**Kick-off: solar panel cleaning robot**

We supply cleaning equipment to contractors who wash solar parks and large roofs. They want a radio-controlled crawler that drives over the modules, washes them and rinses them behind itself. We plan 300 a year in the middle of the market. Price matters, but a day lost on site costs our customers more than a better part.

**Work**
- Wash modules up to 1.05 m wide in one pass, at 14 m/min or more.
- Climb and hold on 20° of wet glass and 25° of dry glass.
- Cross frames up to 5 mm proud and gaps up to 20 mm, without loading the cells at points.
- Warn of the edge ahead in time to stop.
- Run four hours on a charge along rows, from a 25.2 V lithium supply, at 160 W on average.

**Water**
- The supply hose is 14 mm outside and brings 6 bar. Use no more than 10 L/min.
- The hose may pull 25 N from any side, and 20 N of it may hang from the machine. It must not get under the machine.

**Handling**
- Two people lift it on and off, so 45 kg at most with its battery.
- It travels in a crate 1.1 m long, 1.4 m wide and 0.4 m high inside.

**Environment and safety**
- Outdoors, 5 to 40 °C, always wet: IP65.
- A switch on the machine and loss of radio must each stop all drives. It must then stay put on the slope.

**Service**
- The battery is swapped without tools.
- Whatever wears on the glass is changed on site with hand tools, without opening the sealed electrics.

Processes and suppliers are open. Show me the main alternatives with numbers, and tell me where we fall short.

# The design

## What the slope asks

I take 42 kg with the battery, 412 N. Bristles and squeegee carry up to about 60 N of this at their deepest setting (an estimate), so the tracks have less to grip with.

| Case | Pull | Load on the tracks | Friction needed |
|---|---|---|---|
| 20° wet | 412 × sin 20° + 25 = 166 N | 387 − 60 = 327 N | 0.51 |
| 25° dry | 412 × sin 25° + 25 = 199 N | 373 − 60 = 313 N | 0.64 |

Torque is the easier half. The toothed wheel moves the track 320 mm a turn, a radius of 50.9 mm. So 199 N takes 5.1 N m a side. Turning on the spot adds about 0.7 × 412 × 0.4 / 4 = 29 N m of scrub. Over the 442 mm between tracks that is 65 N, or 3.3 N m a side. The sum is 8.4 N m, to which brush and squeegee add some drag.

## Four choices that set the layout

| Question | Chosen | Rejected, and why |
|---|---|---|
| Running gear | Two 50 mm tracks, 399 mm between axles: 412 N / 39,900 mm² = 10 kPa on average | Four 50 mm wheels, with about 15 mm of contact each: 137 kPa |
| Track motors | Worm gearmotors, which lock themselves | In-line planetary motors need brakes; two of 150 mm take 300 of the tub's 330 mm |
| Brush motor | Inside the brush core | On the end: 1,240 + 150 mm, and its mounting and cover then pass the crate's 1.4 m |
| Hose | Arm that swivels above the machine | Fixed tail at the rear: the machine backs over it |

The battery lies across the rear bay, so the front wheels drive. The brush head hangs ahead, and a rinse bar follows behind.

## Tracks that stay on the glass

Each gearmotor gives 0.32 N m × 60 × 45 % = 8.6 N m at 50 r/min, against 8.4 before that drag; short turns can draw on its peak. The speed is 16 m/min.

At the 14 N m peak the track pulls 275 N. With 135 N of pretension on each run, the drive wheel bears 545 N. It overhangs its two 6002 bearings, which stand 32 mm apart, so the outer one takes 1.55 times this, 0.84 kN.

Between the wheels, five acetal rollers press the track down. They sit 62 mm apart in a channel on two sprung rods with 8 mm of stroke. The channel rocks on one pin and slides on the other, so the rods don't bind when it tilts.

A sprung arm takes up small changes in track length. Stretch is taken up at the rear wheel, which turns on an eccentric of 3 mm throw: a quarter turn gives 6 mm of track.

## A brush as wide as its hood

The brush is 1,190 mm wide and 140 mm in diameter. An estimated 30 N of drag at 70 mm takes 2.1 N m; the motor gives 4.3 N m at 300 r/min. Its tube is screwed to the left end plate, and a hexagon drives the core. The core locates at the right and has 4 mm of room at the hexagon, because PVC outgrows the aluminium hood by about 1.6 mm over 35 K.

The head pivots on two pull-out plungers and can lift 12°, which raises the brush by 27 mm over frames. Its 12 kg give about 14 N m about the pivot; bristles and squeegee lift with 5 N m. So it stays down by its own weight. Slots set the bristle depth over 15 mm.

## Water and its hose

Seventeen nozzles of 0.4 L/min at 3 bar use 6.8 L/min, and 0.4 × 17 × √2 = 9.6 L/min at 6 bar. Eight wet the glass ahead of the brush; nine rinse behind, 116 mm apart on a bar of 980 mm. Each fan is 128 mm wide on the glass, so together they cover 8 × 116 + 128 = 1,056 mm. Seven nozzles 79 mm apart would rinse only about 0.6 m.

The arm reaches 770 mm from its pivot. The ends of the rinse bar lie 683 mm away and the front corners of the head 735 mm, so the hose falls clear of both. An arm of 703 mm would end 32 mm short of those corners, and a hose pulled that way could drop in front of the brush. Its hub turns on two bushes 17 mm apart: 20 N × 770 / 17 = 0.91 kN each, or 4.5 MPa. A channel under the lid leads the moment to the hinges and lid screws.

## Dry electrics, wet running gear

A folded, welded tub holds the battery and electrics in separate bays under gasketed lids. Screws through plain holes in its sides have bonded seals. Breathers let the spray cool the tub without drawing water in.

The battery has 70 cells, seven in series and ten in parallel: 25.2 V × 32 Ah = 806 Wh. They stand in five rows of 14 at 19.5 mm, which takes 97.5 × 273 mm of the case's 105 × 280 mm. Eight in parallel would hold 645 Wh and reach the 15 % warning after 3.5 h.

Leads to the head pass one sealed plug, then a junction box, conduits under the hood and a covered groove in the left end plate. The power button feeds the main relay's coil, so releasing it cuts all three drives.

## Pieces for 300 machines a year

This volume doesn't repay moulds or press tools, so most shapes come from sheet, bar and stock profiles.

| Family | Material | Process and what it asks |
|---|---|---|
| Tub, lids, covers, hood | Aluminium 5052-H32, 1.5 and 2 mm | Laser, fold, weld, paint; 2 mm inner bends on the tub |
| Side plates, 8 mm | Aluminium 6061-T6 | Cut, then seats and slot machined in one set-up |
| Track wheels | Aluminium 6061-T6 | Sawn from toothed pulley bar, bored |
| Shafts, axles, rods | Stainless 303 | Turned |
| Rollers | Acetal | Turned |
| Head end plates, hub of the hose arm | Aluminium 6061-T6 | Milled |
| Hose arm, spray pipes, squeegee rail | Aluminium 6063-T6 | Sawn from profile, drilled |
| Head angles, tension arms | Stainless 304 | Laser; angles folded |
| Squeegee; skirts | EPDM | Extruded; cut from sheet |

Gearmotors, tracks, brush, battery, bearings, drivers, sensors and fittings are bought.

## Building it and reaching what wears

The tub is welded and painted first. Side plates, running gear and motors follow, then the electrics tray, battery, lids, head, hose arm, shrouds and rinse bar.

- **Track:** unpin the rinse bar, undo four screws, lift the shroud and draw it off sideways, unplugging its antenna on the way. On the right, unclip the water tube first. With the spring unhooked, the eccentric turned forward and the two outer wheel discs off, the track slides out. Both lids stay shut.
- **Brush:** five screws free the right end plate, and plate and brush draw off to the right. The motor stays.
- **Battery:** swing the hose arm aside; then a finger latch, a strap and a plug.

## Check against the brief

| Target | Verdict |
|---|---|
| 1.05 m in one pass | Washing met: 1.19 m; rinsing not shown: the sum above gives only 1,056 mm. The fans overlap by only 12 mm, so their spacing is to be tested. They reach just 3 mm past the module on each side, so a wider drift leaves an edge unrinsed. The bar must stand higher, to widen them |
| 14 m/min | Met: 16 m/min |
| 20° wet, 25° dry | Torque met: with about 65 N of drag, (199 + 65) × 0.0509 / 2 = 6.7 N m a side against 8.6, and 10 N m in turns against the peak of 14. Friction of 0.51 and 0.64, before any drag of brush and squeegee, to be tested; if the tracks slip, their tread must change |
| 5 mm frames, 20 mm gaps | To be tested; wheel discs run 6 mm above the glass, rollers have 8 mm of stroke |
| No point loads on cells | To be tested; 10 kPa is only the average |
| Edge warning | Forward to be tested: sensors stand 372 mm ahead of the front axles, 1.4 s at full speed. In reverse missed: none looks down behind the tracks |
| Four hours, 160 W | Met by sum with a new battery: 160 × 4 / 0.85 = 753 Wh are needed, and the battery holds 806 Wh. Once age or cold takes 7 % of that, the warning comes before four hours, so the maker's figures for both are needed. At 157 W that is 5.1 h to flat, 4.4 h to the 15 % warning; climbing shortens it. The 157 W rest on estimated drag and are to be measured |
| 10 L/min at 6 bar | Met at nominal flow: 9.6 L/min. The nozzles' tolerance may use up the other 4 %, so the total is to be checked |
| Hose 25 N and 20 N, never underneath | Loads met: both straight down give 45 N × 770 mm / 430 mm³ = 81 MPa in the hub's spindle, which yields at about 190 MPa; the arm passes the head's front corners by 35 mm. Keeping clear is to be tested forward and in reverse, towards hose that lies on the glass. As drawn, reverse misses it: the rinse bar hangs 41 mm up and lets the hose through to the tracks. A low, flexible guard must go there; it isn't in the model yet |
| 45 kg, two people | Mass not shown: 42 kg is an estimate, only 7 % under the limit, so the first machine is to be weighed; 206 N a handle. At 210 N, shared by a handle's two brackets, each sees 105 N × 39 mm / 125 mm³ = 33 MPa. The head's 12 kg lie 430 mm ahead of the middle between the axles, the other 30 kg about 8 mm behind it, so the centre of mass is (12 × 430 − 30 × 8) / 42 = 117 mm ahead. The handles stand there, at 116 mm; 45 mm further back they would leave 19 N m to the wrists. Balance to be tested |
| Crate 1.1 × 1.4 × 0.4 m | Met with the arm turned 52° from straight back, to the left or right: 0.94 × 1.24 × 0.32 m. As drawn, at 32.5°, the arm stands out behind and makes it 1.11 m long, 11 mm too much |
| IP65, 5 to 40 °C | To be tested |
| Stop by switch and by radio loss, then hold | Wired so, with self-locking worms; to be tested |
| Service | Met: the battery needs no tools. Track and brush come off as above, three screws release the squeegee, and the strips' screws and nuts free the skirts, all with the tub shut |
| Middle price | Not costed: parts and assembly hours at 300 a year have to be priced before release |

Weak spots, all still open:
- With front drive, forward pull tightens the upper run, where the sprung arm sits, and pushes the arm towards its stop. Tooth jump needs a test; if it occurs, the stop must let the arm give less.
- Sensors look ahead only. Reversing is up to the operator. The machine could back off a roof onto someone, so edge sensors must look down behind the tracks too; their place clear of the rinse bar's spray, their sealed leads, their distance and the reversing speed have to be worked out.
- Beyond 8 mm of bristle depth the rubber skirts rub too, and take more weight off the tracks. They must be cut 7 mm shorter.
- A full quarter turn of the eccentric also lowers the rear wheel by 3 mm. The load on the cells is to be measured there too.

The rear edge sensors are not in the model that follows. They hold up its release, because people could be hurt.

design.py (build123d, millimetres) builds the pieces and their assembly, and ends with product, the parts list, where each made piece names the folder of its shop programs. Its other words: bodies: what moves as one, the first standing still; joins: how the copies of a body hold; joints: a tree, each at 0 in the pose drawn; stops: copies that meet at the end of a range; loops: pins that close a linkage; couples: gears, screws, belts and cables; rolls: how it runs on the floor; springs: their two ends; cables: drawn only; order: each copy with the way it comes from, and how far; show: about six seconds of the product at work; along: threaded on before the wire is fixed; yearly: how many are made in a year; spec: the ratings, loads, sizes and flows of such a product; drives: what moves each axis; tools: tool points with their payload. Part 1 of 5:

FILE: design.py
"""Tracked solar panel washing robot: x forward to the brush, y to the left, z up from the glass."""

from functools import cache
from math import acos, atan2, cos, degrees, hypot, pi, radians, sin, sqrt, tan

from build123d import *


# ---------------------------------------------------------------- general
UP, DOWN, AHEAD, BACK, LEFT, RIGHT = (0, 0, 1), (0, 0, -1), (1, 0, 0), (-1, 0, 0), (0, 1, 0), (0, -1, 0)
SIDES = (1, -1)
ON, UNDER = (Align.CENTER, Align.CENTER, Align.MIN), (Align.CENTER, Align.CENTER, Align.MAX)
SHEET, THIN, BEND = 2, 1.5, 2  # 5052 sheet, lid sheet, inner bend radius
LEAD = 0.5  # lead-in chamfer
TIGHT, SLIP, BUSH_TIGHT = 0.01, 0.02, 0.04  # interference of a bearing seat, play under a keyed hub, oversize of a plain bush
COARSE = {3: 0.5, 4: 0.7, 5: 0.8, 6: 1.0, 8: 1.25}
CLEAR = {3: 3.4, 4: 4.5, 5: 5.5, 6: 6.6, 8: 9}
CLINCH = {4: (5.4, 7.9), 5: (6.4, 8.7)}  # self-clinching nut: hole, body
STANDOFF = {3: 4.2, 4: 7.1}  # self-clinching standoff: hole
BLIND_NUT = (6.4, 8, 5.4, 11, 9)  # closed-end self-clinching nut M4: hole, shoulder, barrel, height, depth of its thread
RIVET, RIVET_HOLE = 2.5, 2.6
BLIND_RIVET, BLIND_RIVET_HOLE = 3.2, 3.3  # ISO 15973, closed end
BONDED_SEAL, SEAL_T = {5: (9, 5.7), 8: (14, 8.7)}, 1  # steel ring with a rubber lip, by screw: outside, bore
SMA, SMA_HOLE, SMA_LENGTH, SMA_TAIL, COAX = (6.35, 0.706), 6.5, 12, 10, 2.5  # IEC 61169-15, 1/4-36: diameter, pitch
G18, G14, R18_LENGTH = (9.73, 0.907), (13.16, 1.337), 6.5  # ISO 7 1/8 and 1/4 pipe threads, made up with sealant: diameter, pitch
B6001, B6002, B6804, B6805 = (12, 28, 8), (15, 32, 9), (20, 32, 7), (25, 37, 7)  # ISO 15: bore, outside, width
KEY = {12: (4, 2.5, 7.8), 14: (5, 3, 9.3), 15: (5, 3, 9.8)}  # DIN 6885 by shaft: width, seat depth, keyway floor from the axis
E_CLIP = {6: (12, 0.7, 0.8), 8: (16, 1, 1.1)}  # DIN 6799 by groove: outside, thickness, width of the groove
CIRCLIP = {15: (19.5, 14.3, 1, 1.1), 25: (30, 23.9, 1.2, 1.3)}  # DIN 471 by shaft: outside, groove, thickness, width of the groove

# ---------------------------------------------------------------- tub
TUB_REAR, TUB_FRONT, TUB_HALF, TUB_FLOOR, TUB_RIM = -244, 258, 167, 24, 185
TUB_INSIDE = TUB_HALF - SHEET
GUTTER_REAR, GUTTER_FRONT, GUTTER_Z = -119, -69, 175
PARTITION_X = -114  # front face
POWER_GLAND, BUTTON_GLAND = (-148, 140), (146, 131)  # y, z; both lie beyond the ends of the battery, out of its way up
ANTENNA_SOCKET, SHAFT_HOLE = (-55, 127), 28  # x, z
SOCKET = (0, 122)  # y, z of the head's socket
FRONT_BREATHER, REAR_BREATHER = (-70, 131), (-146, 131)  # y, z, under the covers
BATTERY, BATTERY_X, BATTERY_SOCKET = (105, 280, 90), -180, -100
BATTERY_HANDLE = (20, 120, 36, 9)  # width, span, height, thickness
CRADLE_WALL, CRADLE_END, CRADLE_PLAY, STRAP_WIDTH, STRAP, STRAP_SLOT = 40, 18, 1, 25, 1.5, (28, 5)  # the slot's middle and height
CRADLE_INSIDE = BATTERY[0] / 2 + STRAP + CRADLE_PLAY  # a layer of the strap lies between each long wall and the pack

# ---------------------------------------------------------------- electrics tray
TRAY_REAR, TRAY_FRONT, TRAY_HALF, TRAY_Z, TRAY_T = -64, 238, 94, 36, 3
TRAY_TOP = TRAY_Z + TRAY_T
TRAY_POSTS = [(x, y) for x in (-56, 230) for y in (-84, 84)]
DRIVERS, DRIVER_EARS, DRIVER_TERMINALS, DRIVER_TOP = [(172, y) for y in (62, 0, -62)], 41, 29, 20  # left track, brush, right track
FUSE_AT, FUSE_EARS, FUSE_WAYS = (-22, -55), 32, (-9, 9)  # 30 A for the drives, 2 A for the control
RELAY_AT, RELAY_EAR = (45, -55), 22
TERMINALS_AT, TERMINAL_EARS = (95, 0), 44
BUS_BAR, BUS_XS, BUS_Z, BUS_WAYS, BUS_TOP = (8, 70, 8), (8, -8), 6, [14 * k for k in range(-2, 3)], 17  # plus, minus
RECEIVER_AT = (84, 70)
BOARD, BOARD_AT, BOARD_Z, BOARD_INSET = (110, 76, 1.6), (-5, 30), 46, 5
BOARD_HOLES = [(i * (BOARD[0] / 2 - BOARD_INSET), j * (BOARD[1] / 2 - BOARD_INSET)) for i in (-1, 1) for j in (-1, 1)]
BOARD_PLUGS = {"supply": (-36, -30), "button": (-35, 30), "relay": (-18, -30), "lamp": (-18, 30),
               "right hall": (2, -30), "left hall": (2, 30), "sensors": (28, -30), "receiver": (28, 30),
               "left driver": (47, 17), "brush driver": (47, 0), "right driver": (47, -17)}
TRAY_TAPS = [*[(x + k * DRIVER_EARS, y) for x, y in DRIVERS for k in (-1, 1)],
             *[(FUSE_AT[0] + k * FUSE_EARS, FUSE_AT[1]) for k in (-1, 1)],
             (RELAY_AT[0], RELAY_AT[1] - RELAY_EAR),
             *[(TERMINALS_AT[0], TERMINALS_AT[1] + k * TERMINAL_EARS) for k in (-1, 1)]]

# ---------------------------------------------------------------- lids
LID_TOP, LID_HALF, LID_DROP = 190, 169.5, 14
LID_GAP = 1  # between skirt and wall
FRONT_LID, REAR_LID = (-77, TUB_FRONT + LID_GAP + THIN), (TUB_REAR - LID_GAP - THIN, -111)
TAB_ROOT, TAB_TIP, TAB_REACH, TAB_DROP = 51, 20, 42, 1
TAB_LIP = 14
GASKET_T, GASKET_WIDTH, GASKET_HALF = 5, 10, LID_HALF - THIN - 0.2  # the rim squeezes it by 30 %
GASKETS = [(GUTTER_FRONT - 5, TUB_FRONT + LID_GAP - 0.2), (TUB_REAR - LID_GAP + 0.2, GUTTER_REAR + 5)]
LID_SCREWS, LID_SCREW_Z = (-110, 110), 156  # a driver reaches them between hood and front cover
STIFFENER_ENDS, STIFFENER_HALF, STIFFENER_DEPTH = (-56, 244), 82, 25
HINGE_Y, HINGE_OFF, HINGE_WIDTH, LEAF = 96, 3, 26, 1
HINGE_X = (REAR_LID[1] + HINGE_OFF, FRONT_LID[0] - HINGE_OFF)
HINGE_Z = GUTTER_Z + HINGE_OFF
HINGE_RIVETS, DECK_RIVET, LID_RIVET = (-8, 8), 10, 6
DECK_RIVETS = [(x + way * DECK_RIVET, side * HINGE_Y + dy) for x, way in zip(HINGE_X, SIDES) for side in SIDES for dy in HINGE_RIVETS]
LID_OPENS = 105
LATCH_PIVOT, LATCH_RIVETS, LATCH_RIVET_Z, KEEPER_Z = (-256, 158), (-11, 11), 165, 180
LATCH_REACH, LATCH_RAMP, LATCH_TAIL, LATCH_OPENS = 3.5, 5.5, 26, 20  # the hook over the tab's lip, the height of its lead-in
LAMP_X, LAMP_D = 2, 50

# ---------------------------------------------------------------- shrouds and covers
SHROUD_REAR, SHROUD_FRONT, SHROUD_HALF, SHROUD_TOP, SHROUD_CORNER = -263, 271, 264, 146, 28
SKIRT_LOW, SKIRT_HIGH, SKIRT_SLOPE = 32, 52, 71
VENT_AT, VENT_COUNT, VENT_PITCH, VENT = (-175, 218), 10, 8.2, (56, 4)
POD_AT, POD, POD_LEAD_Y = (-81, 217), (63, 63, 13), 188.5
GUARD, GUARD_AT = (64, 23, 18), (-122, 193)  # length, depth, height; x of its middle, y of its outer face, 3 from the track
HANDLE_AT, HANDLE_SPAN, HANDLE_PIVOT, HANDLE_SCREW = (120, 219), 125, 13, 14  # x is at the centre of mass
SHROUD_FLANGE, SHROUD_LIFT = 12, 20  # raised so far, a shroud is drawn off sideways over its track
HANDLE_XS = [HANDLE_AT[0] + k * HANDLE_SPAN / 2 for k in SIDES]
HANDLE_BRACKET, HANDLE_BRACKET_SCREWS = (70, 35, 5, 30), [(27, -8), (27, 8)]  # extruded angle: legs, wall, length; along its short leg and its length
SHROUD_LUG, SHROUD_LUG_SCREWS = (40, 18, 5, 58), [(32, -9), (32, 9)]  # likewise, along its long leg
REAR_COVER_X, REAR_COVER_TOP, REAR_COVER_LOW, REAR_COVER_CORNER = -301, 144, 42, 30
REAR_COVER_PATH = [(TUB_REAR, 166), (-260, 166), (REAR_COVER_X, 141), (REAR_COVER_X, -141), (-260, -166), (TUB_REAR, -166)]
REAR_COVER_RADII = (BEND, REAR_COVER_CORNER - SHEET, REAR_COVER_CORNER - SHEET, BEND)
REAR_COVER_SCREW, BUTTON_Z = (-256, 116), 96
FRONT_COVER_PATH = [(349, 166), (314, 166), (273, 189), (263, 189)]
CHEEK_LOW, CHEEK_SCREWS = 100, [(280, 128), (330, 116)]
CHEEK_LUG_AT = (275, 163)  # x, z of the screw in its face

# ---------------------------------------------------------------- running gear
AXLE_Z, MID_X = 60, 4
TEETH, BELT_TEETH, TOOTH_PITCH, WHEEL_D, WHEEL_WIDTH, WHEEL_Y = 32, 112, 10, 100, 52, 195  # ISO 17396 T10
BELT_SLACK = 2.8  # what the tension roller takes up
ECCENTRIC, ECCENTRIC_HEX, ECCENTRIC_BORE = 3, 30, 15  # drawn in the middle: a quarter turn either way takes up or gives 6 of the track
AXLE_HEX, AXLE_COLLAR, ECCENTRIC_NOSE = 25, 12, 3
WHEEL_WASHER = (20, 6.4, 3)  # thick, so that it clamps the eccentric without dishing
WHEELBASE = ((BELT_TEETH - TEETH) * TOOTH_PITCH - BELT_SLACK) / 2
DRIVE_X, IDLER_X = MID_X + WHEELBASE / 2, MID_X - WHEELBASE / 2
IDLER_SEAT = (IDLER_X, AXLE_Z - ECCENTRIC)
DRIVE_BORE, IDLER_BORE, WHEEL_HOLE, WHEEL_HOLE_CIRCLE, WHEEL_RECESS = B6002[0], B6805[1] - TIGHT, 20, 33.5, (41, 23)
TRACK_WIDTH, TOOTH_HEIGHT, TREAD_GROOVE = 50, 2.5, 3
TRACK_Y = WHEEL_Y + WHEEL_WIDTH / 2
DISC_D, DISC_T, DISC_BORE, DISC_CIRCLE, DISC_SCREWS = 108, 3, 34, 40, 6
PLATE_T, PLATE_NOSE, FORK_LEAD, PLATE_TOP, PLATE_EAR = 8, 346, 3, 104, 133
PLATE_Y = TUB_HALF + PLATE_T
WHEEL_SEAT = WHEEL_Y - TUB_HALF  # along the axles, from the tub's side
HOUSING_PILOT, HOUSING_FLANGE, HOUSING_T, HOUSING_NOSE, HOUSING_LENGTH, MOTOR_CIRCLE = 42, 66, 6, 38, 48, 27
BEARING_SPAN = 32
SEAL = (20, 32, 5)  # DIN 3760 lip seal
HOLLOW_SHAFT = 14  # output bore of a size 30 worm head
DRIVE_KEYS = [(HOLLOW_SHAFT, -24, 25), (15, 65, 22)]  # shaft, middle, length
IDLER_SPIGOT = 12  # smaller than the axle screw's bonded seal, so that the side plate backs the tub's wall under it
GEARBOX_WIDTH, WORM_OFFSET = 66, 30
MOTOR_LEAD, HALL_LEAD = (-140, 0, WORM_OFFSET + 30), (-168, 0, WORM_OFFSET + 25)
ROLLER_D, ROLLER_BORE, ROLLER_PITCH, ROLLER_COUNT = 34, 12, 62, 5  # 6.2 teeth apart, so they meet the tooth gaps one at a time
ROLLER_Z = AXLE_Z - WHEEL_D / 2 + TOOTH_HEIGHT + ROLLER_D / 2
ROLLER_XS = [(k - (ROLLER_COUNT - 1) / 2) * ROLLER_PITCH for k in range(ROLLER_COUNT)]
CARRIER_T, CARRIER_TOP, CARRIER_LOW, CARRIER_LENGTH, CARRIER_TRAVEL = 3, 52, 21, 274, 8
ROD_XS, ROD_D, ROD_FOOT, ROD_LOW = (-1.5 * ROLLER_PITCH, 1.5 * ROLLER_PITCH), 10, 18, 22  # rear, front
CARRIER_PIN, CARRIER_PIN_Z, CARRIER_SLOT, PIN_PLAY = 8, 34, 3, 0.3
CARRIER_HALF, SPRING_SEAT, SPRING_FITTED = WHEEL_WIDTH / 2 + CARRIER_T, 44, 28
GUIDE, GUIDE_BORE, GUIDE_SCREWS = (30, 61, 20), 12, (-8, 8)
GUIDE_Z = SPRING_SEAT + SPRING_FITTED + GUIDE[2] / 2
# The weight lies forward, so the front springs are the stronger: 74 N and 24 N, of a side's 206 N
CARRIER_SPRING = {"wire": 1.5, "outer": 17, "active_coils": 6, "free_length": 40, "fitted_length": SPRING_FITTED, "ends": "closed"}
FRONT_CARRIER_SPRING = {**CARRIER_SPRING, "wire": 2, "outer": 18, "free_length": 41}
# The tension roller stands close to the idler, where the run bends most. Between its stops it takes up 1.1 of the track and pays out 2.7:
# the carrier's stroke needs 0.8, 35 K of warming 0.5 and a film of dirt 0.8
ARM_PIVOT, ARM_ROLLER, ARM_TAIL, ARM_T, ARM_RANGE = (-57, 92), (-133, 108), (34, 29), 5, (-2.5, 11)
ARM_SHIM = (18, 6.4, 1)  # under the roller's axle, so that the track's edge can't graze the arm
ARM_Y, ARM_TIP = WHEEL_Y - ARM_SHIM[2] - ARM_T, (ARM_ROLLER[0] - ARM_PIVOT[0], ARM_ROLLER[1] - ARM_PIVOT[1])
ARM_BORE, ARM_HUB, ARM_BUSH, ARM_BUSH_FLANGE = 18, (21, 35), (12, 14, 9), (20, 1)  # the hub reaches past the roller's middle; bush to ISO 3547
PIVOT_END = ARM_Y + ARM_HUB[1] + ARM_BUSH_FLANGE[1] + 0.2
ARM_STOP, ARM_STOP_REACH, SLOT_PLAY = (6, 28), 23, 0.3
ARM_STOP_AT, ARM_STOP_HOLE = (ARM_PIVOT[0] + ARM_STOP_REACH, ARM_PIVOT[1]), ARM_STOP[0] - 0.03
POST_D, POST_GROOVE, POST_LENGTH, SPRING_RUN = 8, 5, 13, (60, -80)  # from the arm's post to the plate's
ARM_POST = (ARM_PIVOT[0] + ARM_TAIL[0], ARM_PIVOT[1] + ARM_TAIL[1])
PLATE_POST = (ARM_POST[0] + SPRING_RUN[0], ARM_POST[1] + SPRING_RUN[1])
# Both lengths count inside the hooks, which bear on the far sides of the grooves. 4 N/mm: 68 N as drawn, for 135 N in the track;
# 102 N at the stop, with 800 MPa in the hooks
TENSION_SPRING = {"wire": 2, "outer": 12, "active_coils": 35, "free_length": 88, "fitted_length": hypot(*SPRING_RUN) + POST_GROOVE, "ends": "hooks"}
MOTOR_SCREWS = [(DRIVE_X + MOTOR_CIRCLE * cos(radians(a)), AXLE_Z + MOTOR_CIRCLE * sin(radians(a))) for a in (45, 135, 225, 315)]
GUIDE_HOLES = [(MID_X + x + dx, GUIDE_Z) for x in ROD_XS for dx in GUIDE_SCREWS]

# ---------------------------------------------------------------- swivel and boom
SWIVEL_X, SWIVEL_LENGTH = 138, 100
BASE_HALF, RIB_IN, RIB_OUT, RIB_TOP, BASE_WINDOW = 75, 41, 64, 13.5, (68, 50)
RIB_Y, LOCATORS = (RIB_IN + RIB_OUT) / 2, (-30, 30)
RIB_BAR, RIB_SCREWS, DOWEL = (76, 20, RIB_TOP - THIN), (-16, 16), (4, 16)
DOWEL_HOLE, DOUBLER_T = DOWEL[0] - 0.03, 5
BASE_SCREWS, BASE_RIVETS = ([(i * 41, j * y) for i in (-1, 1) for j in (-1, 1)] for y in (30, 71))  # between the rails; in the outer flanges
BOX_HALF, BOX_FOOT, BOX_TOP, BOX_LOW, OUTLET_DROP = 38.5, 65, 47, 4, 28
SWIVEL_Z = LID_TOP + BOX_TOP
HUB_D, HUB_LOW, HUB_TOP, CAP_FLANGE, CAP_TOP, CAP_HEX = 34, 5, 41, 30, 53, 19
# The hub is the rotary joint; its two spaced bushes and the spindle bear 90 N at the boom's tip
SWIVEL_BUSH, BUSH_FLANGE, THRUST_WASHER = (20, 23, 10), (30, 1.5), (24, 15.2, 1)  # ISO 3547: bore, outside, length; outside, thickness
COLLAR, HUB_FLOOR, JOURNAL_PLAY = HUB_LOW - BUSH_FLANGE[1], 32, 0.08  # half the play is left once the bushes are pressed in
JOURNAL_TOP, SPIGOT_TOP, RELIEF, CAP_RELIEF = HUB_FLOOR + 0.2, 42.5, 2.65, 1.6
CAP_THREAD, HUB_THREAD_LENGTH, CAP_LOW, CAP_RECESS = (27, 1), 7, 34.8, (17, 1.6)
SEAL_BORE, O_RING, O_RING_Z, O_RING_GROOVE = 12.5, (9, 2), 40, (9.3, 2.65)  # ISO 3601: 18 % squeeze, 72 % fill
WATER_BORE, STEM, STEM_LENGTH = 6.5, (20, 1.5), 17
BOOM, BOOM_WALL, BOOM_LENGTH, BOOM_Z, BOOM_ANGLE = 25, 2, 770, 24.5, 147.5  # past the head's front corners, at 735
BOOM_SLOT, BOOM_SCREWS, BOOM_ROOT, BOOM_COPE = (262, 346, 16), (35, 62), 11, HUB_D + 0.4
TANG = (72, 16, 20.6)
BOOM_RISE = (BOOM - 2 * BOOM_WALL - TANG[2]) / 2  # the screws draw the tube's floor onto the tang
ELBOW_Z, HOSE_D, HOSE_START, TUBE_D, OUTLET_REACH = 77, 14, 58, 9.5, 30

# ---------------------------------------------------------------- spray pipes
PIPE_D, PIPE_WALL, PLUG, PLUG_LENGTH = 16, 4, (10, 1), 8  # a fitting's 45 N at 6 bar lie on 2.6 full turns; the sealant parts steel from aluminium
BAR_AT, BAR_LENGTH, BAR_TILT, BAR_INLET = (-338, 62), 980, 20, -198
BAR_ENDS, BAR_NOZZLES = (-BAR_LENGTH / 2, BAR_LENGTH / 2), [116 * k for k in range(-4, 5)]  # each fan is 128 wide on the glass
BAR_ARM_Y, BAR_ARM_T, TONGUE = 178, 3, 18
BLOCK_Y, BLOCK_Z, BLOCK, BLOCK_FOOT, BLOCK_PIN, BLOCK_SCREW = 176, 83, (29, 26, 21), (4, 54), 17, 21
BLOCK_GROOVE = BAR_ARM_Y + BAR_ARM_T + 0.8 - BLOCK_Y
CLIP_XS, CLIP_Y, CLIP_RISE, INLET_HEIGHT, COUPLER_REACH = (258, -28, -209), -180, 10, 19, 21
BAR_PLUNGER = (10, 15, 5, 20, 12, 5, 22)  # thread and its length, pin and its reach, hexagon and its height, ring
SHROUD_HOLES = [*[(x + dx, SHROUD_TOP - SHEET - drop) for x in HANDLE_XS for drop, dx in HANDLE_BRACKET_SCREWS],
                *[(SHROUD_REAR + SHEET + dx, BLOCK_Z + dz) for dx, dz in SHROUD_LUG_SCREWS]]  # in the side plate

# ---------------------------------------------------------------- brush head; x and z count from the brush axis
BRUSH_X, BRUSH_D = 434, 140
BRUSH_Z = BRUSH_D / 2
HEAD_WIDTH, END_T, RUBBER = 1223, 8, 1.5
HOOD_HALF = HEAD_WIDTH / 2 - SHEET - RUBBER - END_T
HOOD_REAR, HOOD_FRONT, HOOD_EAVE, HOOD_APEX, HOOD_LOW, HOOD_LIP = -80, 96, 51, 83, -34, -15
HOOD_PATH = [(HOOD_FRONT, HOOD_LIP), (HOOD_FRONT, HOOD_EAVE), ((HOOD_REAR + HOOD_FRONT) / 2, HOOD_APEX), (HOOD_REAR, HOOD_EAVE), (HOOD_REAR, HOOD_LOW)]
HOOD_RADII, END_PROUD = (6, 128, 6), 2
ROOF = atan2(HOOD_APEX - HOOD_EAVE, (HOOD_FRONT - HOOD_REAR) / 2)
LAND, BOSS_D, PAD_D = 9, 44, 80  # the right end plate has the boss, the left one the pad
LAND_Y = HOOD_HALF - LAND / 2
LAND_YS = (LAND_Y, -LAND_Y)
RAIL_Z, REAR_SCREWS, STRIP_Z, FRONT_SCREW = -24, (0, 22), -6, 38
LANDS = [(HOOD_REAR + SHEET, HOOD_LOW, -71, 30), (84, -14, HOOD_FRONT - SHEET, 4), (84, 31, HOOD_FRONT - SHEET, 45)]  # x0, z0, x1, z1
CONDUIT, CONDUIT_END, CONDUIT_STARTS, CONDUIT_HOLE = (12, 1), HOOD_HALF - 2.5, (-320, 0), (8, -35)  # front, rear; the hole and its slope
CONDUITS = [(x, HOOD_EAVE + min(x - HOOD_REAR, HOOD_FRONT - x) * tan(ROOF) - (SHEET + CONDUIT[0] / 2 + 0.1) / cos(ROOF)) for x in (60, -66)]
CABLE_ROUTE, CABLE_GROOVE = (CONDUITS[0], (0, 14), CONDUITS[1]), (8, 6)  # across the left end plate; width, depth
GROOVE_COVER_SCREWS = [(-48, -22), (48, -22)]
STRIP_HEIGHT, STRIP_RETURN, SKIRT_HEM = 18, 578, -62
LEDGE, LEDGE_CORNER = 12, 6  # the front skirt hangs from a bright ledge, and wraps its corners
SKIRT_JOINT = HOOD_FRONT + 1  # ahead of the end plates, so that the right one still draws off
STRIP_STUDS, STRIP_SCREWS, FRONT_STRIP_SCREWS = (-68, 4, 76), (-45, 58), [280 * k for k in range(-2, 3)]
RAIL, RAIL_WALL, BLADE_T, BAR_T, RAIL_GAP = (12, 22), 2, 3, 5, 12
RAIL_X = HOOD_REAR - RAIL_GAP - BAR_T - BLADE_T
RAIL_SCREWS, RAIL_POSTS = [k * y for y in (70, 205, 340, 475) for k in (1, -1)], (LAND_Y, 0, -LAND_Y)
PIPE_AT, INLET_LEAN, PIPE_SEAT = (81, 18), -12, 5  # the fans fall plumb, between brush and front skirt
PIPE_NOZZLES = [150 * k + 75 for k in range(-4, 4)]
INLET_X = 72
INLET_Z = HOOD_EAVE + (HOOD_FRONT - INLET_X) * tan(ROOF)
SENSOR_AT, SENSOR_D, SENSOR_LOW, SENSOR_TOP = (141, 335), 32, 16, 100
SENSOR_SCREW_Z, SENSOR_FOOT_Z, SENSOR_FOOT_SCREWS, SENSOR_LEAD_HOLE = 64, 37, (-8.5, 8.5), 7
SENSOR_BRACKET = (26, 23, 56, 71, 23)  # width, underside, top of arm, top of tab, reach to the tab
SENSOR_EAR, SENSOR_RELIEF, SENSOR_PLUG_SCREW = 10, (12, 30), 18  # radius of the tab's top; foot and underside of the arm; the set screw's place on it
SENSOR_PLUG, SENSOR_PLUG_NOSE = (10, 13, 27), (7, 7)  # diameter, back, shoulder; diameter and depth in the sensor
JUNCTION_AT, JUNCTION, JUNCTION_SCREWS = (-50, 24), (28, 64, 44), (-24, 24)
HOOD_SLOT, SNOUT = (JUNCTION_AT[0], 34, 36, 12), 11  # y, z, length, width; the junction box reaches through it
PIVOT, LIMIT_PIN, PIN_D, PIVOT_BUSH, HEAD_LIFT = (308, 110), (-8, -38), 8, 10, 12
ANGLE_Y, ANGLE_T, ANGLE_REACH, ANGLE_SCREW_Y, ANGLE_SCREWS, DEPTH_SETTING = PLATE_Y + 0.5, 4, 226, 211, (36, 11), 15
ANGLE_EYE, ANGLE_EYE_AT = 10, (24, -16)
NUT_PLATE_T = 5
HEAD_PLUNGER = (12, 10, PIN_D - 0.06, 18, 14, 16, 27)
CORE_D, CORE_BORE, CORE_HALF, BRUSH_HALF, BRISTLE_ROWS, BRISTLE_LEAD = 75, 68, 579, 595, 12, 2200  # the end tufts flare out
HUB_WIDTH, HUB_COLLAR, HUB_SCREWS = 20, (74, 3), (60, 180, 300)
END_HUB_Y = CORE_HALF - HUB_WIDTH / 2
DOG, DOG_ENDS, DOG_PLAY, BRUSH_FLOAT = 30, (374, 398), 0.2, 4  # the core outgrows the hood by 1.6 in 35 K, and slides on this hexagon
MOTOR_TUBE, NOSE_Y, NOSE_LENGTH, NOSE_CIRCLE, MOTOR_PILOT = (60, 54), 406, 18, 21, 28
TUBE_FLANGE, TUBE_SPIGOT, FLANGE_CIRCLE, TUBE_DRAIN = (79, 5), (58, 3), 35, 5
TUBE_LENGTH = HOOD_HALF - LAND - NOSE_Y
FLANGE_SCREWS = [(FLANGE_CIRCLE * cos(radians(a)), FLANGE_CIRCLE * sin(radians(a))) for a in range(18, 360, 72)]
NOSE_SCREWS = [(NOSE_CIRCLE * cos(radians(a)), NOSE_CIRCLE * sin(radians(a))) for a in (45, 135, 225, 315)]
HUB_OUTSIDE, PIPE_HOLE, HEAD_HOLE = CORE_BORE - 0.2, PIPE_D + 0.3, 9
END_SEAT, END_SHOULDER = B6001[1] + 0.03, B6001[1] - 4  # the outer ring is set in retaining compound, and locates the brush
NOSE_SEAT = B6804[1] + 0.01  # H7: the outer ring floats
BRUSH_MOTOR_LENGTH, BRUSH_KEY = 150, (12, 32, 20)
MOTOR_BACK = NOSE_Y + NOSE_LENGTH + BRUSH_MOTOR_LENGTH
MOTOR_PLUG, MOTOR_PLUG_AT, MOTOR_PLUG_NOSE = (16, 12, 12), (2, 6), (10, 6)  # on the motor's back
CORE_DRAINS = [(6, DOG_ENDS[1] + 2.5, 6), (4, DOG_ENDS[0] - BRUSH_FLOAT + 2.5, 3)]  # diameter, place, count: before the socket and at its floor
PIPE_ENDS = (-HOOD_HALF - PIPE_SEAT + 0.5, HOOD_HALF + END_T - 1)
ANGLE_PINS = [(0, 0), LIMIT_PIN]
NUT_PLATE_HOLES = [(0, k * (ANGLE_SCREWS[0] - ANGLE_SCREWS[1]) / 2) for k in SIDES]
HOOD_REAR_HOLES = [(y, z) for y in LAND_YS for z in REAR_SCREWS]
HOOD_FRONT_HOLES = [(y, FRONT_SCREW) for y in LAND_YS]
SENSOR_HOLES = [(side * SENSOR_AT[1] + dy, SENSOR_FOOT_Z) for side in SIDES for dy in SENSOR_FOOT_SCREWS]
JUNCTION_HOLES = [(JUNCTION_AT[0] + dy, JUNCTION_AT[1] - 12) for dy in JUNCTION_SCREWS]
ANGLE_HOLES = [(side * ANGLE_SCREW_Y, z) for side in SIDES for z in ANGLE_SCREWS]


# ================================================================ sketches and features
def outline(points, plane=Plane.XY):
    """A closed sketch through (u, v) corners; a third number rounds that corner."""
    with BuildSketch(plane) as sketch:
        Polygon(*[p[:2] for p in points], align=None)
        for p in points:
            if len(p) > 2:
                fillet(sketch.vertices().sort_by_distance((p[0], p[1], 0))[0], p[2])
    return sketch.sketch


def beside(path, t):
    """The path moved t to its left."""
    normals = [Vector(a[1] - b[1], b[0] - a[0]).normalized() for a, b in zip(path, path[1:])]
    moves = [normals[0], *[(m + n) / (1 + m.dot(n)) for m, n in zip(normals, normals[1:])], normals[-1]]
    return [(p[0] + t * m.X, p[1] + t * m.Y) for p, m in zip(path, moves)]


def folded(path, t, radii, plane=Plane.XY):
    """The section of a bent sheet that lies to the left of the path, with these inner radii."""
    near, far = list(path), beside(path, t)
    for k in range(1, len(path) - 1):
        (ax, ay), (bx, by), (cx, cy) = path[k - 1:k + 2]
        r = radii[k - 1] if isinstance(radii, tuple) else radii
        turns_left = (bx - ax) * (cy - by) > (by - ay) * (cx - bx)
        near[k], far[k] = (*near[k], r + t * turns_left), (*far[k], r + t * (not turns_left))
    return outline(near + far[::-1], plane)


def turned(points):
    """The half section of a turned piece from (diameter, z) corners, to be revolved about z."""
    return outline([(d / 2, z) for d, z in points], Plane.XZ)


def sleeve(outside, bore, length, edge=0.3):
    """The half section of a chamfered sleeve."""
    return turned([(bore + 2 * edge, 0), (outside - 2 * edge, 0), (outside, edge), (outside, length - edge), (outside - 2 * edge, length),
                   (bore + 2 * edge, length), (bore, length - edge), (bore, edge)])


def facing(at, way, x=None):
    """A place at a point whose z axis looks that way."""
    z = Vector(way).normalized()
    x = Vector(x or (LEFT if abs(z.X) > 0.9 else AHEAD))
    return Location(Plane(origin=at, z_dir=z, x_dir=x - z * x.dot(z)))


def radial(d, z, angles):
    """Places round a cylinder about z, looking outward."""
    return [Rot(0, 0, a) * facing((d / 2, 0, z), AHEAD) for a in angles]


def block(x0, y0, z0, x1, y1, z1, mode=Mode.ADD):
    """A box between two corners."""
    with Locations(((x0 + x1) / 2, (y0 + y1) / 2, (z0 + z1) / 2)):
        Box(abs(x1 - x0), abs(y1 - y0), abs(z1 - z0), mode=mode)


def boss(d, height, *places):
    """Cylinders that stand on the places."""
    with Locations(*places):
        Cylinder(d / 2, height, align=ON)


def holes(d, depth, *places):
    """Holes that go down from the places."""
    with Locations(*places):
        Cylinder(d / 2, depth, align=UNDER, mode=Mode.SUBTRACT)


def pilot_depth(d, depth):
    """How deep the tap drill goes for a blind thread."""
    return depth + round(3 * COARSE[d])


def tapped(d, depth, *places):
    """Blind threads with their tap drill."""
    holes(d, depth, *places)
    holes(d - COARSE[d], pilot_depth(d, depth), *places)


def hexagon(across_flats, z=0):
    with BuildSketch(Plane.XY.offset(z)) as sketch:
        RegularPolygon(across_flats / 2, 6, major_radius=False)
    return sketch.sketch


def curved_slot(centre, reach, start, end, pin):
    """A slot that lets a pin swing from one angle to another, and stops it at both."""
    short = degrees(SLOT_PLAY / 2 / reach)
    with BuildSketch() as slot:
        SlotArc(Edge.make_circle(reach, Plane((*centre, 0)), start + short, end - short), pin + SLOT_PLAY)
    return slot.sketch


def angle_section(long, short, wall):
    """An extruded angle with its corner at the origin, its long leg along x."""
    return outline([(0, 0), (long, 0), (long, wall), (wall, wall), (wall, short), (0, short)])


def key_outline(shaft, middle, length):
    """A DIN 6885 A key, on the floor of its seat on the +x side of a shaft along z."""
    width, depth, _ = KEY[shaft]
    with BuildSketch(Plane.YZ.offset(shaft / 2 - depth)) as sketch:
        with Locations((0, middle)):
            SlotOverall(length, width, rotation=90)
    return sketch.sketch


def keyway(shaft, z0, z1):
    """A DIN 6885 keyway on the +x side of a bore along z."""
    width, _, floor = KEY[shaft]
    block(0, -width / 2, z0, floor, width / 2, z1, Mode.SUBTRACT)


# ================================================================ tub
@cache
def make_tub():
    """Floor and both sides, folded from one sheet."""
    path = [(-TUB_HALF, TUB_RIM), (-TUB_HALF, TUB_FLOOR), (TUB_HALF, TUB_FLOOR), (TUB_HALF, TUB_RIM)]
    with BuildPart() as tub:
        extrude(folded(path, SHEET, BEND, Plane.YZ.offset(TUB_REAR)), TUB_FRONT - TUB_REAR, dir=AHEAD)
        block(GUTTER_REAR + SHEET, -TUB_HALF, GUTTER_Z, GUTTER_FRONT - SHEET, TUB_HALF, TUB_RIM, Mode.SUBTRACT)
        for d, spots in ((SHAFT_HOLE, [(DRIVE_X, AXLE_Z)]), (CLEAR[8], [IDLER_SEAT]), (CLEAR[5], MOTOR_SCREWS + GUIDE_HOLES), (SMA_HOLE, [ANTENNA_SOCKET])):
            holes(d, 2 * TUB_HALF, *[facing((x, TUB_HALF, z), LEFT) for x, z in spots])
        holes(STANDOFF[4], SHEET, *[(x, y, TUB_FLOOR + SHEET) for x, y in TRAY_POSTS])
    return tub.part


def bulkhead(top):
    """The inside of the tub's section, as (y, z)."""
    floor = TUB_FLOOR + SHEET
    return outline([(-TUB_INSIDE, top), (-TUB_INSIDE, floor, BEND), (TUB_INSIDE, floor, BEND), (TUB_INSIDE, top)])


@cache
def make_front_wall():
    with BuildPart() as wall:
        extrude(bulkhead(TUB_RIM), SHEET)
        holes(20.2, SHEET, (*SOCKET, SHEET))
        holes(12.2, SHEET, (*FRONT_BREATHER, SHEET))
        holes(BLIND_NUT[0], SHEET, *[(y, LID_SCREW_Z, SHEET) for y in LID_SCREWS])
    return wall.part


@cache
def make_rear_wall():
    with BuildPart() as wall:
        extrude(bulkhead(TUB_RIM), SHEET)
        holes(12.2, SHEET, (*BUTTON_GLAND, SHEET), (*REAR_BREATHER, SHEET))
        holes(RIVET_HOLE, SHEET, *[(y, LATCH_RIVET_Z, SHEET) for y in LATCH_RIVETS])
    return wall.part


@cache
def make_partition():
    """Keeps the battery apart from the electrics."""
    with BuildPart() as wall:
        extrude(bulkhead(GUTTER_Z - SHEET), SHEET)
        holes(16.2, SHEET, (*POWER_GLAND, SHEET))
        holes(12.2, SHEET, (*BUTTON_GLAND, SHEET))
    return wall.part


@cache
def make_gutter():
    """The channel between the lids: it carries the hinges, and its legs are the rims of both bays."""
    low = GUTTER_Z - SHEET
    path = [(GUTTER_REAR, TUB_RIM), (GUTTER_REAR, low), (GUTTER_FRONT, low), (GUTTER_FRONT, TUB_RIM)]
    with BuildPart() as gutter:
        extrude(folded(path, SHEET, BEND, Plane.XZ), TUB_INSIDE, both=True)
        holes(BLIND_RIVET_HOLE, SHEET, *[(x, y, GUTTER_Z) for x, y in DECK_RIVETS])
    return gutter.part


@cache
def make_cradle():
    """Locates the battery; its strap passes through the long walls."""
    x, y = CRADLE_INSIDE + SHEET, BATTERY[1] / 2 + CRADLE_PLAY + SHEET
    corner = SHEET + BEND
    with BuildPart() as cradle:
        extrude(folded([(-x, CRADLE_WALL), (-x, 0), (x, 0), (x, CRADLE_WALL)], SHEET, BEND, Plane.XZ), y - corner, both=True)
        extrude(folded([(-y, CRADLE_END), (-y, 0), (y, 0), (y, CRADLE_END)], SHEET, BEND, Plane.YZ), x - corner, both=True)
        with BuildSketch(Plane.YZ):
            with Locations((0, STRAP_SLOT[0])):
                SlotOverall(STRAP_WIDTH + 6, STRAP_SLOT[1])
        extrude(amount=x, both=True, mode=Mode.SUBTRACT)
    return cradle.part


def wall_lug(reach, width):
    """A tab for a cover's screw, whose foot is welded to an end wall at x = 0."""
    with BuildPart() as lug:
        extrude(folded([(0, -22), (0, 0), (-reach - 9, 0)], SHEET, BEND, Plane.XZ), width / 2, both=True)
        holes(CLINCH[4][0], SHEET, (-reach, 0, 0))
    return lug.part


@cache
def make_cover_lug():
    """On the rear wall, under the rear cover's screws."""
    return wall_lug(TUB_REAR - REAR_COVER_SCREW[0], 30)


@cache
def make_cheek_lug():
    """On the front wall, behind the screw in each cheek."""
    return wall_lug(CHEEK_LUG_AT[0] - TUB_FRONT, 18)


@cache
def make_tray():
    """Carries the electrics and spreads the drivers' heat."""
    with BuildPart() as tray:
        with BuildSketch():
            with Locations(((TRAY_REAR + TRAY_FRONT) / 2, 0)):
                RectangleRounded(TRAY_FRONT - TRAY_REAR, 2 * TRAY_HALF, 5)
        extrude(amount=TRAY_T)
        holes(CLEAR[4], TRAY_T, *[(x, y, TRAY_T) for x, y in TRAY_POSTS])
        holes(STANDOFF[3], TRAY_T, *[(BOARD_AT[0] + x, BOARD_AT[1] + y, TRAY_T) for x, y in BOARD_HOLES])
        holes(3, TRAY_T, *[(x, y, TRAY_T) for x, y in TRAY_TAPS])
    return tray.part


@cache
def make_control_board():
    with BuildPart() as board:
        with BuildSketch():
            RectangleRounded(BOARD[0], BOARD[1], 2)
            with Locations(*BOARD_HOLES):
                Circle(1.6, mode=Mode.SUBTRACT)
        extrude(amount=BOARD[2])
    return board.part


# ================================================================ lids; z = 0 is their top
def lid_pan(rear, front):
    """A lid with four skirts; the side skirts close the corners."""
    corner = 2 * THIN
    with BuildPart() as pan:
        across = [(LID_HALF, -LID_DROP), (LID_HALF, 0), (-LID_HALF, 0), (-LID_HALF, -LID_DROP)]
        extrude(folded(across, THIN, THIN, Plane.YZ.offset(rear + corner)), front - rear - 2 * corner, dir=AHEAD)
        extrude(folded([(front, -LID_DROP), (front, 0), (rear, 0), (rear, -LID_DROP)], THIN, THIN, Plane.XZ), LID_HALF - corner, both=True)
        for side in SIDES:
            block(rear, side * LID_HALF, -LID_DROP, front, side * (LID_HALF - THIN), -corner)
    return pan.part


def lid_rivets(x, way):
    return [facing((x, side * HINGE_Y + dy, HINGE_Z + LID_RIVET - LID_TOP), way) for side in SIDES for dy in HINGE_RIVETS]


@cache
def make_front_lid():
    rear, front = FRONT_LID
    low = LID_SCREW_Z - LID_TOP
    with BuildPart() as lid:
        add(lid_pan(rear, front))
        for y in LID_SCREWS:
            extrude(outline([(y - 10, -LID_DROP), (y - 10, low - 8, 4), (y + 10, low - 8, 4), (y + 10, -LID_DROP)], Plane.YZ.offset(front)), THIN, dir=BACK)
        holes(CLEAR[4], THIN, *[facing((front, y, low), AHEAD) for y in LID_SCREWS])
        holes(RIVET_HOLE, THIN, *lid_rivets(rear, BACK), *[(SWIVEL_X + x, y, 0) for x, y in BASE_RIVETS])
        holes(20.2, THIN, (LAMP_X, 0, 0))
        holes(CLEAR[4], THIN, *[(SWIVEL_X + x, y, 0) for x, y in BASE_SCREWS])
        holes(CLEAR[5], THIN, *[(SWIVEL_X + x, side * RIB_Y, 0) for x in RIB_SCREWS for side in SIDES])
    return lid.part


@cache
def make_lid_stiffener():
    """A channel under the front lid, which leads the boom's moment to the hinges and screws; z = 0 is its top."""
    rear, front = STIFFENER_ENDS
    path = [(STIFFENER_HALF, -STIFFENER_DEPTH), (STIFFENER_HALF, 0), (-STIFFENER_HALF, 0), (-STIFFENER_HALF, -STIFFENER_DEPTH)]
    with BuildPart() as stiffener:
        extrude(folded(path, SHEET, BEND, Plane.YZ.offset(rear)), front - rear, dir=AHEAD)
        fillet(stiffener.edges().filter_by(Axis.Y).group_by(Axis.Z)[0], 6)
        holes(44, SHEET, (LAMP_X, 0, 0))
        holes(CLINCH[4][0], SHEET, *[(SWIVEL_X + x, y, 0) for x, y in BASE_SCREWS])
        holes(RIVET_HOLE, SHEET, *[(SWIVEL_X + x, y, 0) for x, y in BASE_RIVETS])
        holes(CLEAR[5], SHEET, *[(SWIVEL_X + x, side * RIB_Y, 0) for x in RIB_SCREWS for side in SIDES])
    return stiffener.part


@cache
def make_rear_lid():
    with BuildPart() as lid:
        add(lid_pan(*REAR_LID))
        holes(RIVET_HOLE, THIN, *lid_rivets(REAR_LID[1], AHEAD))
    return lid.part


@cache
def make_pull_tab():
    """Welded to the rear lid's skirt, at x = 0; the latch hooks over its lower lip."""
    low, root = KEEPER_Z - THIN - LID_TOP, -4 * THIN
    with BuildPart() as tab:
        extrude(folded([(-TAB_LIP, low), (0, low), (0, -TAB_DROP), (root, -TAB_DROP)], THIN, THIN, Plane.XZ), TAB_ROOT, both=True)
        half = [(root, TAB_ROOT), (-14, TAB_ROOT, 12), (-TAB_REACH, TAB_TIP, 12)]
        extrude(outline(half + [(x, -y, *r) for x, y, *r in half[::-1]], Plane.XY.offset(-TAB_DROP)), THIN, dir=DOWN)
    return tab.part


def gasket(rear, front):
    with BuildPart() as frame:
        with BuildSketch():
            RectangleRounded(front - rear, 2 * GASKET_HALF, 1)
            RectangleRounded(front - rear - 2 * GASKET_WIDTH, 2 * (GASKET_HALF - GASKET_WIDTH), 3, mode=Mode.SUBTRACT)
        extrude(amount=GASKET_T)
    return frame.part


@cache
def make_front_gasket():
    return gasket(*GASKETS[0])


@cache
def make_rear_gasket():
    return gasket(*GASKETS[1])


# ================================================================ shrouds and covers
@cache
def make_left_shroud_top():
    """Its flange lies against the tub's side; the handle's screws hold it on two brackets."""
    low, root = SHROUD_TOP - SHEET, TUB_HALF + SHEET + BEND
    with BuildPart() as top:
        extrude(outline([(SHROUD_REAR, root), (SHROUD_REAR, SHROUD_HALF, SHROUD_CORNER), (SHROUD_FRONT, SHROUD_HALF, SHROUD_CORNER), (SHROUD_FRONT, root)],
                        Plane.XY.offset(low)), SHEET, dir=UP)
        flange = [(root + 10, SHROUD_TOP), (TUB_HALF, SHROUD_TOP), (TUB_HALF, SHROUD_TOP - SHROUD_FLANGE)]
        extrude(folded(flange, SHEET, BEND, Plane.YZ.offset(TUB_REAR)), TUB_FRONT - 18 - TUB_REAR, dir=AHEAD)
        with BuildSketch(Plane.XY.offset(low)):
            with Locations(VENT_AT):
                with GridLocations(VENT_PITCH, 0, VENT_COUNT, 1):
                    SlotOverall(*VENT, rotation=90)
        extrude(amount=SHEET, mode=Mode.SUBTRACT)
        holes(12, SHEET, (POD_AT[0], POD_LEAD_Y + 4, SHROUD_TOP))  # passes the antenna's plug
        holes(CLEAR[5], SHEET, *[(x, HANDLE_AT[1] + HANDLE_SCREW, SHROUD_TOP) for x in HANDLE_XS])
    return top.part

@cache
def make_right_shroud_top():
    with BuildPart() as top:
        add(mirror(make_left_shroud_top(), Plane.XZ, mode=Mode.PRIVATE))
    return top.part


@cache
def make_lead_guard():
    """A shelf welded under a shroud's top, which keeps the antenna's slack lead from the track; y = 0 is its outer face."""
    length, depth, height = GUARD
    with BuildPart() as guard:
        extrude(folded([(-depth, -height), (0, -height), (0, 0)], SHEET, BEND, Plane.YZ), length / 2, both=True)
    return guard.part


HANDLE_NUT_AT = facing((HANDLE_AT[1] + HANDLE_SCREW - PLATE_Y, HANDLE_BRACKET[2], 0), LEFT)
BLOCK_NUTS_AT = [facing((SHROUD_LUG[2], BLOCK_Y + BLOCK[2] / 2 - PLATE_Y, k * BLOCK_SCREW), AHEAD) for k in SIDES]


@cache
def make_handle_bracket():
    """Reaches out from the side plate under a handle's foot: it carries the shroud, and leads the handle's pull past it."""
    long, short, wall, length = HANDLE_BRACKET
    with BuildPart() as bracket:
        extrude(angle_section(long, short, wall), length / 2, both=True)
        holes(CLINCH[5][0], wall, HANDLE_NUT_AT)
        holes(CLEAR[5], wall, *[facing((wall, y, z), AHEAD) for y, z in HANDLE_BRACKET_SCREWS])
    return bracket.part


@cache
def make_shroud_lug():
    """On the side plate's tail, behind the shroud's rear face; the bar block's screws go into it."""
    long, short, wall, length = SHROUD_LUG
    with BuildPart() as lug:
        extrude(angle_section(long, short, wall), length / 2, both=True)
        holes(CLINCH[4][0], wall, *BLOCK_NUTS_AT)
        holes(CLEAR[5], wall, *[facing((x, wall, z), LEFT) for x, z in SHROUD_LUG_SCREWS])
    return lug.part


@cache
def make_left_shroud_skirt():
    """Wraps the track; its hem rises over both wheels."""
    path = [(SHROUD_FRONT, PLATE_Y + 1), (SHROUD_FRONT, SHROUD_HALF), (SHROUD_REAR, SHROUD_HALF), (SHROUD_REAR, TUB_HALF + SHEET + BEND)]
    rear, front = SHROUD_REAR + SHROUD_CORNER, SHROUD_FRONT - SHROUD_CORNER
    with BuildPart() as skirt:
        extrude(folded(path, SHEET, SHROUD_CORNER - SHEET, Plane.XY.offset(SKIRT_HIGH)), SHROUD_TOP - SHEET - SKIRT_HIGH, dir=UP)
        extrude(outline([(rear, SKIRT_HIGH), (rear + SKIRT_SLOPE, SKIRT_LOW, 60), (front - SKIRT_SLOPE, SKIRT_LOW, 60), (front, SKIRT_HIGH)],
                        Plane.XZ.offset(-SHROUD_HALF)), SHEET, dir=RIGHT)
        holes(CLEAR[4], SHEET, *[facing((SHROUD_REAR, BLOCK_Y + BLOCK[2] / 2, BLOCK_Z + k * BLOCK_SCREW), BACK) for k in SIDES])
    return skirt.part


@cache
def make_right_shroud_skirt():
    with BuildPart() as skirt:
        add(mirror(make_left_shroud_skirt(), Plane.XZ, mode=Mode.PRIVATE))
    return skirt.part


@cache
def make_rear_cover_top():
    first, *corners, last = REAR_COVER_PATH
    with BuildPart() as top:
        extrude(outline([first, *[(*corner, r + SHEET) for corner, r in zip(corners, REAR_COVER_RADII)], last]), SHEET, dir=UP)
        holes(CLEAR[4], SHEET, *[(REAR_COVER_SCREW[0], side * REAR_COVER_SCREW[1], SHEET) for side in SIDES])
    return top.part


@cache
def make_rear_cover_skirt():
    """Its ends bear on the tub, so the lugs take no moment."""
    with BuildPart() as skirt:
        extrude(folded(REAR_COVER_PATH, SHEET, REAR_COVER_RADII, Plane.XY.offset(REAR_COVER_LOW)), REAR_COVER_TOP - SHEET - REAR_COVER_LOW, dir=UP)
        holes(19.2, SHEET, facing((REAR_COVER_X, 0, BUTTON_Z), BACK))  # 19 mm panel button
    return skirt.part


@cache
def make_front_cover():
    """Keeps the brush's spray off the head's plug."""
    with BuildPart() as cover:
        extrude(folded(FRONT_COVER_PATH, SHEET, BEND, Plane.XZ), TUB_HALF, both=True)
    return cover.part


@cache
def make_cheek():
    tip, valley, ridge, rear = beside(FRONT_COVER_PATH, SHEET)
    with BuildPart() as cheek:
        extrude(outline([tip, (*valley, BEND + SHEET), (*ridge, BEND), rear, (rear[0], CHEEK_LOW, 3), (290, CHEEK_LOW, 3), (297, 122, 3), (319, 122, 3),
                         (323, CHEEK_LOW + 6, 3), (tip[0] - 4, CHEEK_LOW + 6, 3), (tip[0] - 4, tip[1] - 16)]), SHEET, dir=UP)
        holes(CLEAR[4], SHEET, *[(x, z, SHEET) for x, z in (CHEEK_LUG_AT, *CHEEK_SCREWS)])
    return cheek.part


# ================================================================ running gear; round pieces look outward along z
def side_plate_blank():
    start = degrees(atan2(LIMIT_PIN[1], LIMIT_PIN[0])) + 360
    ears = [(x + dx, z, 5) for x in HANDLE_XS for dx, z in ((28, PLATE_TOP), (19, PLATE_EAR), (-19, PLATE_EAR), (-28, PLATE_TOP))]
    with BuildPart() as plate:
        extrude(outline([(-240, TUB_FLOOR, 10), (242, TUB_FLOOR, 10), (262, 59, 10), (318, 59, 10), (PLATE_NOSE, 98, 10), (PLATE_NOSE, 126, 10), (318, 143, 10),
                         (264, 143, 10), (236, PLATE_TOP, 10), *ears, (-240, PLATE_TOP, 10)]), PLATE_T, dir=UP)
        with BuildSketch():
            with Locations((-28, 52)):
                RectangleRounded(90, 32, 12)
            with Locations((-144, AXLE_Z)):
                RectangleRounded(44, 44, 12)
            add(curved_slot(PIVOT, hypot(*LIMIT_PIN), start, start + HEAD_LIFT, PIN_D))
        extrude(amount=PLATE_T, mode=Mode.SUBTRACT)
        for d, spots in ((HOUSING_PILOT, [(DRIVE_X, AXLE_Z)]), (IDLER_SPIGOT, [IDLER_SEAT]), (PIVOT_BUSH, [PIVOT]), (CLEAR[5], MOTOR_SCREWS + GUIDE_HOLES),
                         (ARM_STOP_HOLE, [ARM_STOP_AT]), (6, [ARM_PIVOT]), (5, [PLATE_POST, *SHROUD_HOLES]), (4, CHEEK_SCREWS)):
            holes(d, PLATE_T, *[(x, z, PLATE_T) for x, z in spots])
    return plate.part


@cache
def make_side_plate():
    """Carries one track; its nose is the head's pivot, and is bevelled to lead the head's fork on."""
    with BuildPart() as plate:
        add(side_plate_blank())
        for z, depth in ((0, FORK_LEAD), (PLATE_T, -FORK_LEAD)):
            extrude(outline([(PLATE_NOSE - FORK_LEAD, z), (PLATE_NOSE, z), (PLATE_NOSE, z + depth)], Plane.XZ), SHROUD_TOP, dir=LEFT, mode=Mode.SUBTRACT)
    return plate.part


@cache
def make_bearing_housing():
    """A 6002 at each end, and a lip seal; its nose reaches into the drive wheel, and the gearmotor's screws pass through its flange."""
    seat, shoulder, pilot, flange = B6002[1] - TIGHT, B6002[1] - 4, HOUSING_PILOT - 0.04, PLATE_T + HOUSING_T
    with BuildPart() as housing:
        revolve(turned([(seat + 2 * LEAD, 0), (pilot - 2 * LEAD, 0), (pilot, LEAD), (pilot, PLATE_T), (HOUSING_FLANGE - 2 * LEAD, PLATE_T),
                        (HOUSING_FLANGE, PLATE_T + LEAD), (HOUSING_FLANGE, flange - LEAD), (HOUSING_FLANGE - 2 * LEAD, flange), (HOUSING_NOSE + 4, flange),
                        (HOUSING_NOSE, flange + 2), (HOUSING_NOSE, HOUSING_LENGTH - LEAD), (HOUSING_NOSE - 2 * LEAD, HOUSING_LENGTH), (seat + 2 * LEAD, HOUSING_LENGTH),
                        (seat, HOUSING_LENGTH - LEAD), (seat, BEARING_SPAN), (shoulder, BEARING_SPAN), (shoulder, B6002[2]), (seat, B6002[2]), (seat, LEAD)]), Axis.Z)
        holes(CLEAR[5], HOUSING_T, *[(x - DRIVE_X, z - AXLE_Z, flange) for x, z in MOTOR_SCREWS])
    return housing.part


@cache
def make_drive_shaft():
    """Keyed into the gearmotor's hollow output and into the drive wheel."""
    inner, journal, end = HOLLOW_SHAFT - SLIP, B6002[0] + TIGHT, WHEEL_SEAT + WHEEL_WIDTH - 0.5
    wheel, collar, hub = B6002[0] - SLIP, BEARING_SPAN + B6002[2], WHEEL_SEAT + WHEEL_RECESS[1]
    with BuildPart() as shaft:
        revolve(turned([(0, -42), (inner - 2 * LEAD, -42), (inner, -42 + LEAD), (inner, -3), (journal, -3 + LEAD),
                        (journal, -1.1), (14.3, -1.1), (14.3, 0), (journal, 0),  # DIN 471 groove
                        (journal, collar), (SEAL[0] - 2 * LEAD, collar), (SEAL[0], collar + LEAD), (SEAL[0], hub), (wheel, hub),
                        (wheel, end - LEAD), (wheel - 2 * LEAD, end), (0, end)]), Axis.Z)
        for seat in DRIVE_KEYS:
            extrude(key_outline(*seat), 5, dir=AHEAD, mode=Mode.SUBTRACT)
        tapped(6, 12, (0, 0, end))
    return shaft.part


@cache
def make_drive_spacer():
    with BuildPart() as spacer:
        revolve(sleeve(19.5, 15.2, BEARING_SPAN - B6002[2]), Axis.Z)
    return spacer.part


ECCENTRIC_END = WHEEL_SEAT + WHEEL_WIDTH + ECCENTRIC_NOSE


@cache
def make_idler_axle():
    """A fixed pin in the side plate, on which the eccentric turns; the screw in the tub is never undone in service."""
    spigot, journal, end = IDLER_SPIGOT - 0.08, ECCENTRIC_BORE - 0.06, ECCENTRIC_END - LEAD
    with BuildPart() as axle:
        revolve(turned([(0, LEAD), (spigot - 2 * LEAD, LEAD), (spigot, 2 * LEAD), (spigot, PLATE_T), (journal, PLATE_T), (journal, end - LEAD),
                        (journal - 2 * LEAD, end), (0, end)]), Axis.Z)
        extrude(hexagon(AXLE_HEX, PLATE_T), AXLE_COLLAR - PLATE_T)
        tapped(8, 15, facing((0, 0, LEAD), DOWN))
        tapped(6, 12, (0, 0, end))
    return axle.part


@cache
def make_idler_eccentric():
    """Carries the idler's two 6805 bearings. A spanner on its hexagon sets the track, and the wheel's screw clamps it against the axle's collar."""
    journal, (_, root, _, width), seat, neck = B6805[0] + TIGHT, CIRCLIP[B6805[0]], WHEEL_SEAT + WHEEL_WIDTH, WHEEL_SEAT - DISC_T - 2
    with BuildPart() as eccentric:
        extrude(hexagon(ECCENTRIC_HEX, AXLE_COLLAR), neck - AXLE_COLLAR)
        revolve(turned([(0, neck), (28, neck), (28, WHEEL_SEAT), (journal, WHEEL_SEAT), (journal, seat), (root, seat), (root, seat + width), (journal, seat + width),
                        (journal, ECCENTRIC_END - LEAD), (journal - 2 * LEAD, ECCENTRIC_END), (0, ECCENTRIC_END)]), Axis.Z)
        holes(ECCENTRIC_BORE, ECCENTRIC_END, (ECCENTRIC, 0, ECCENTRIC_END))
    return eccentric.part


@cache
def make_idler_spacer():
    with BuildPart() as spacer:
        revolve(sleeve(29, B6805[0] + 0.2, WHEEL_WIDTH - 2 * B6805[2]), Axis.Z)
    return spacer.part


def wheel_section():
    """Solid T10 pulley bar of 32 cut teeth, as belt makers stock it; a tooth gap lies on each axis."""
    with BuildSketch() as section:
        Circle(WHEEL_D / 2)
        with PolarLocations(WHEEL_D / 2, TEETH):
            Polygon((1, -3.5), (1, 3.5), (-2.9, 2), (-2.9, -2), align=None, mode=Mode.SUBTRACT)
    return section.sketch


WHEEL_TAPS = [facing((DISC_CIRCLE * cos(radians(a)), DISC_CIRCLE * sin(radians(a)), z), way)
              for z, way in ((0, DOWN), (WHEEL_WIDTH, UP)) for a in range(0, 360, 360 // DISC_SCREWS)]


def wheel(bore, recess=0):
    with BuildPart() as blank:
        extrude(wheel_section(), WHEEL_WIDTH)
        holes(bore, WHEEL_WIDTH, (0, 0, WHEEL_WIDTH))
        if recess:
            holes(WHEEL_RECESS[0], recess, (0, 0, recess))
        chamfer([e for e in blank.edges().filter_by(GeomType.CIRCLE) if abs(e.radius - bore / 2) < 1e-6], LEAD)
        with PolarLocations(WHEEL_HOLE_CIRCLE, 6, start_angle=30):
            holes(WHEEL_HOLE, WHEEL_WIDTH, (0, 0, WHEEL_WIDTH))
        tapped(4, 9, *WHEEL_TAPS)
    return blank.part


@cache
def make_drive_wheel():
    with BuildPart() as drive:
        add(wheel(DRIVE_BORE, WHEEL_RECESS[1]))
        keyway(DRIVE_BORE, 0, WHEEL_WIDTH)
    return drive.part


@cache
def make_idler_wheel():
    return wheel(IDLER_BORE)


def guide_disc(bore):
    with BuildPart() as disc:
        with BuildSketch():
            Circle(DISC_D / 2)
            Circle(bore / 2, mode=Mode.SUBTRACT)
            with PolarLocations(DISC_CIRCLE, DISC_SCREWS):
                Circle(CLEAR[4] / 2, mode=Mode.SUBTRACT)
        extrude(amount=DISC_T)
    return disc.part


@cache
def make_wheel_disc():
    """Guides the track; on the idlers it also holds the bearing in."""
    return guide_disc(DISC_BORE)
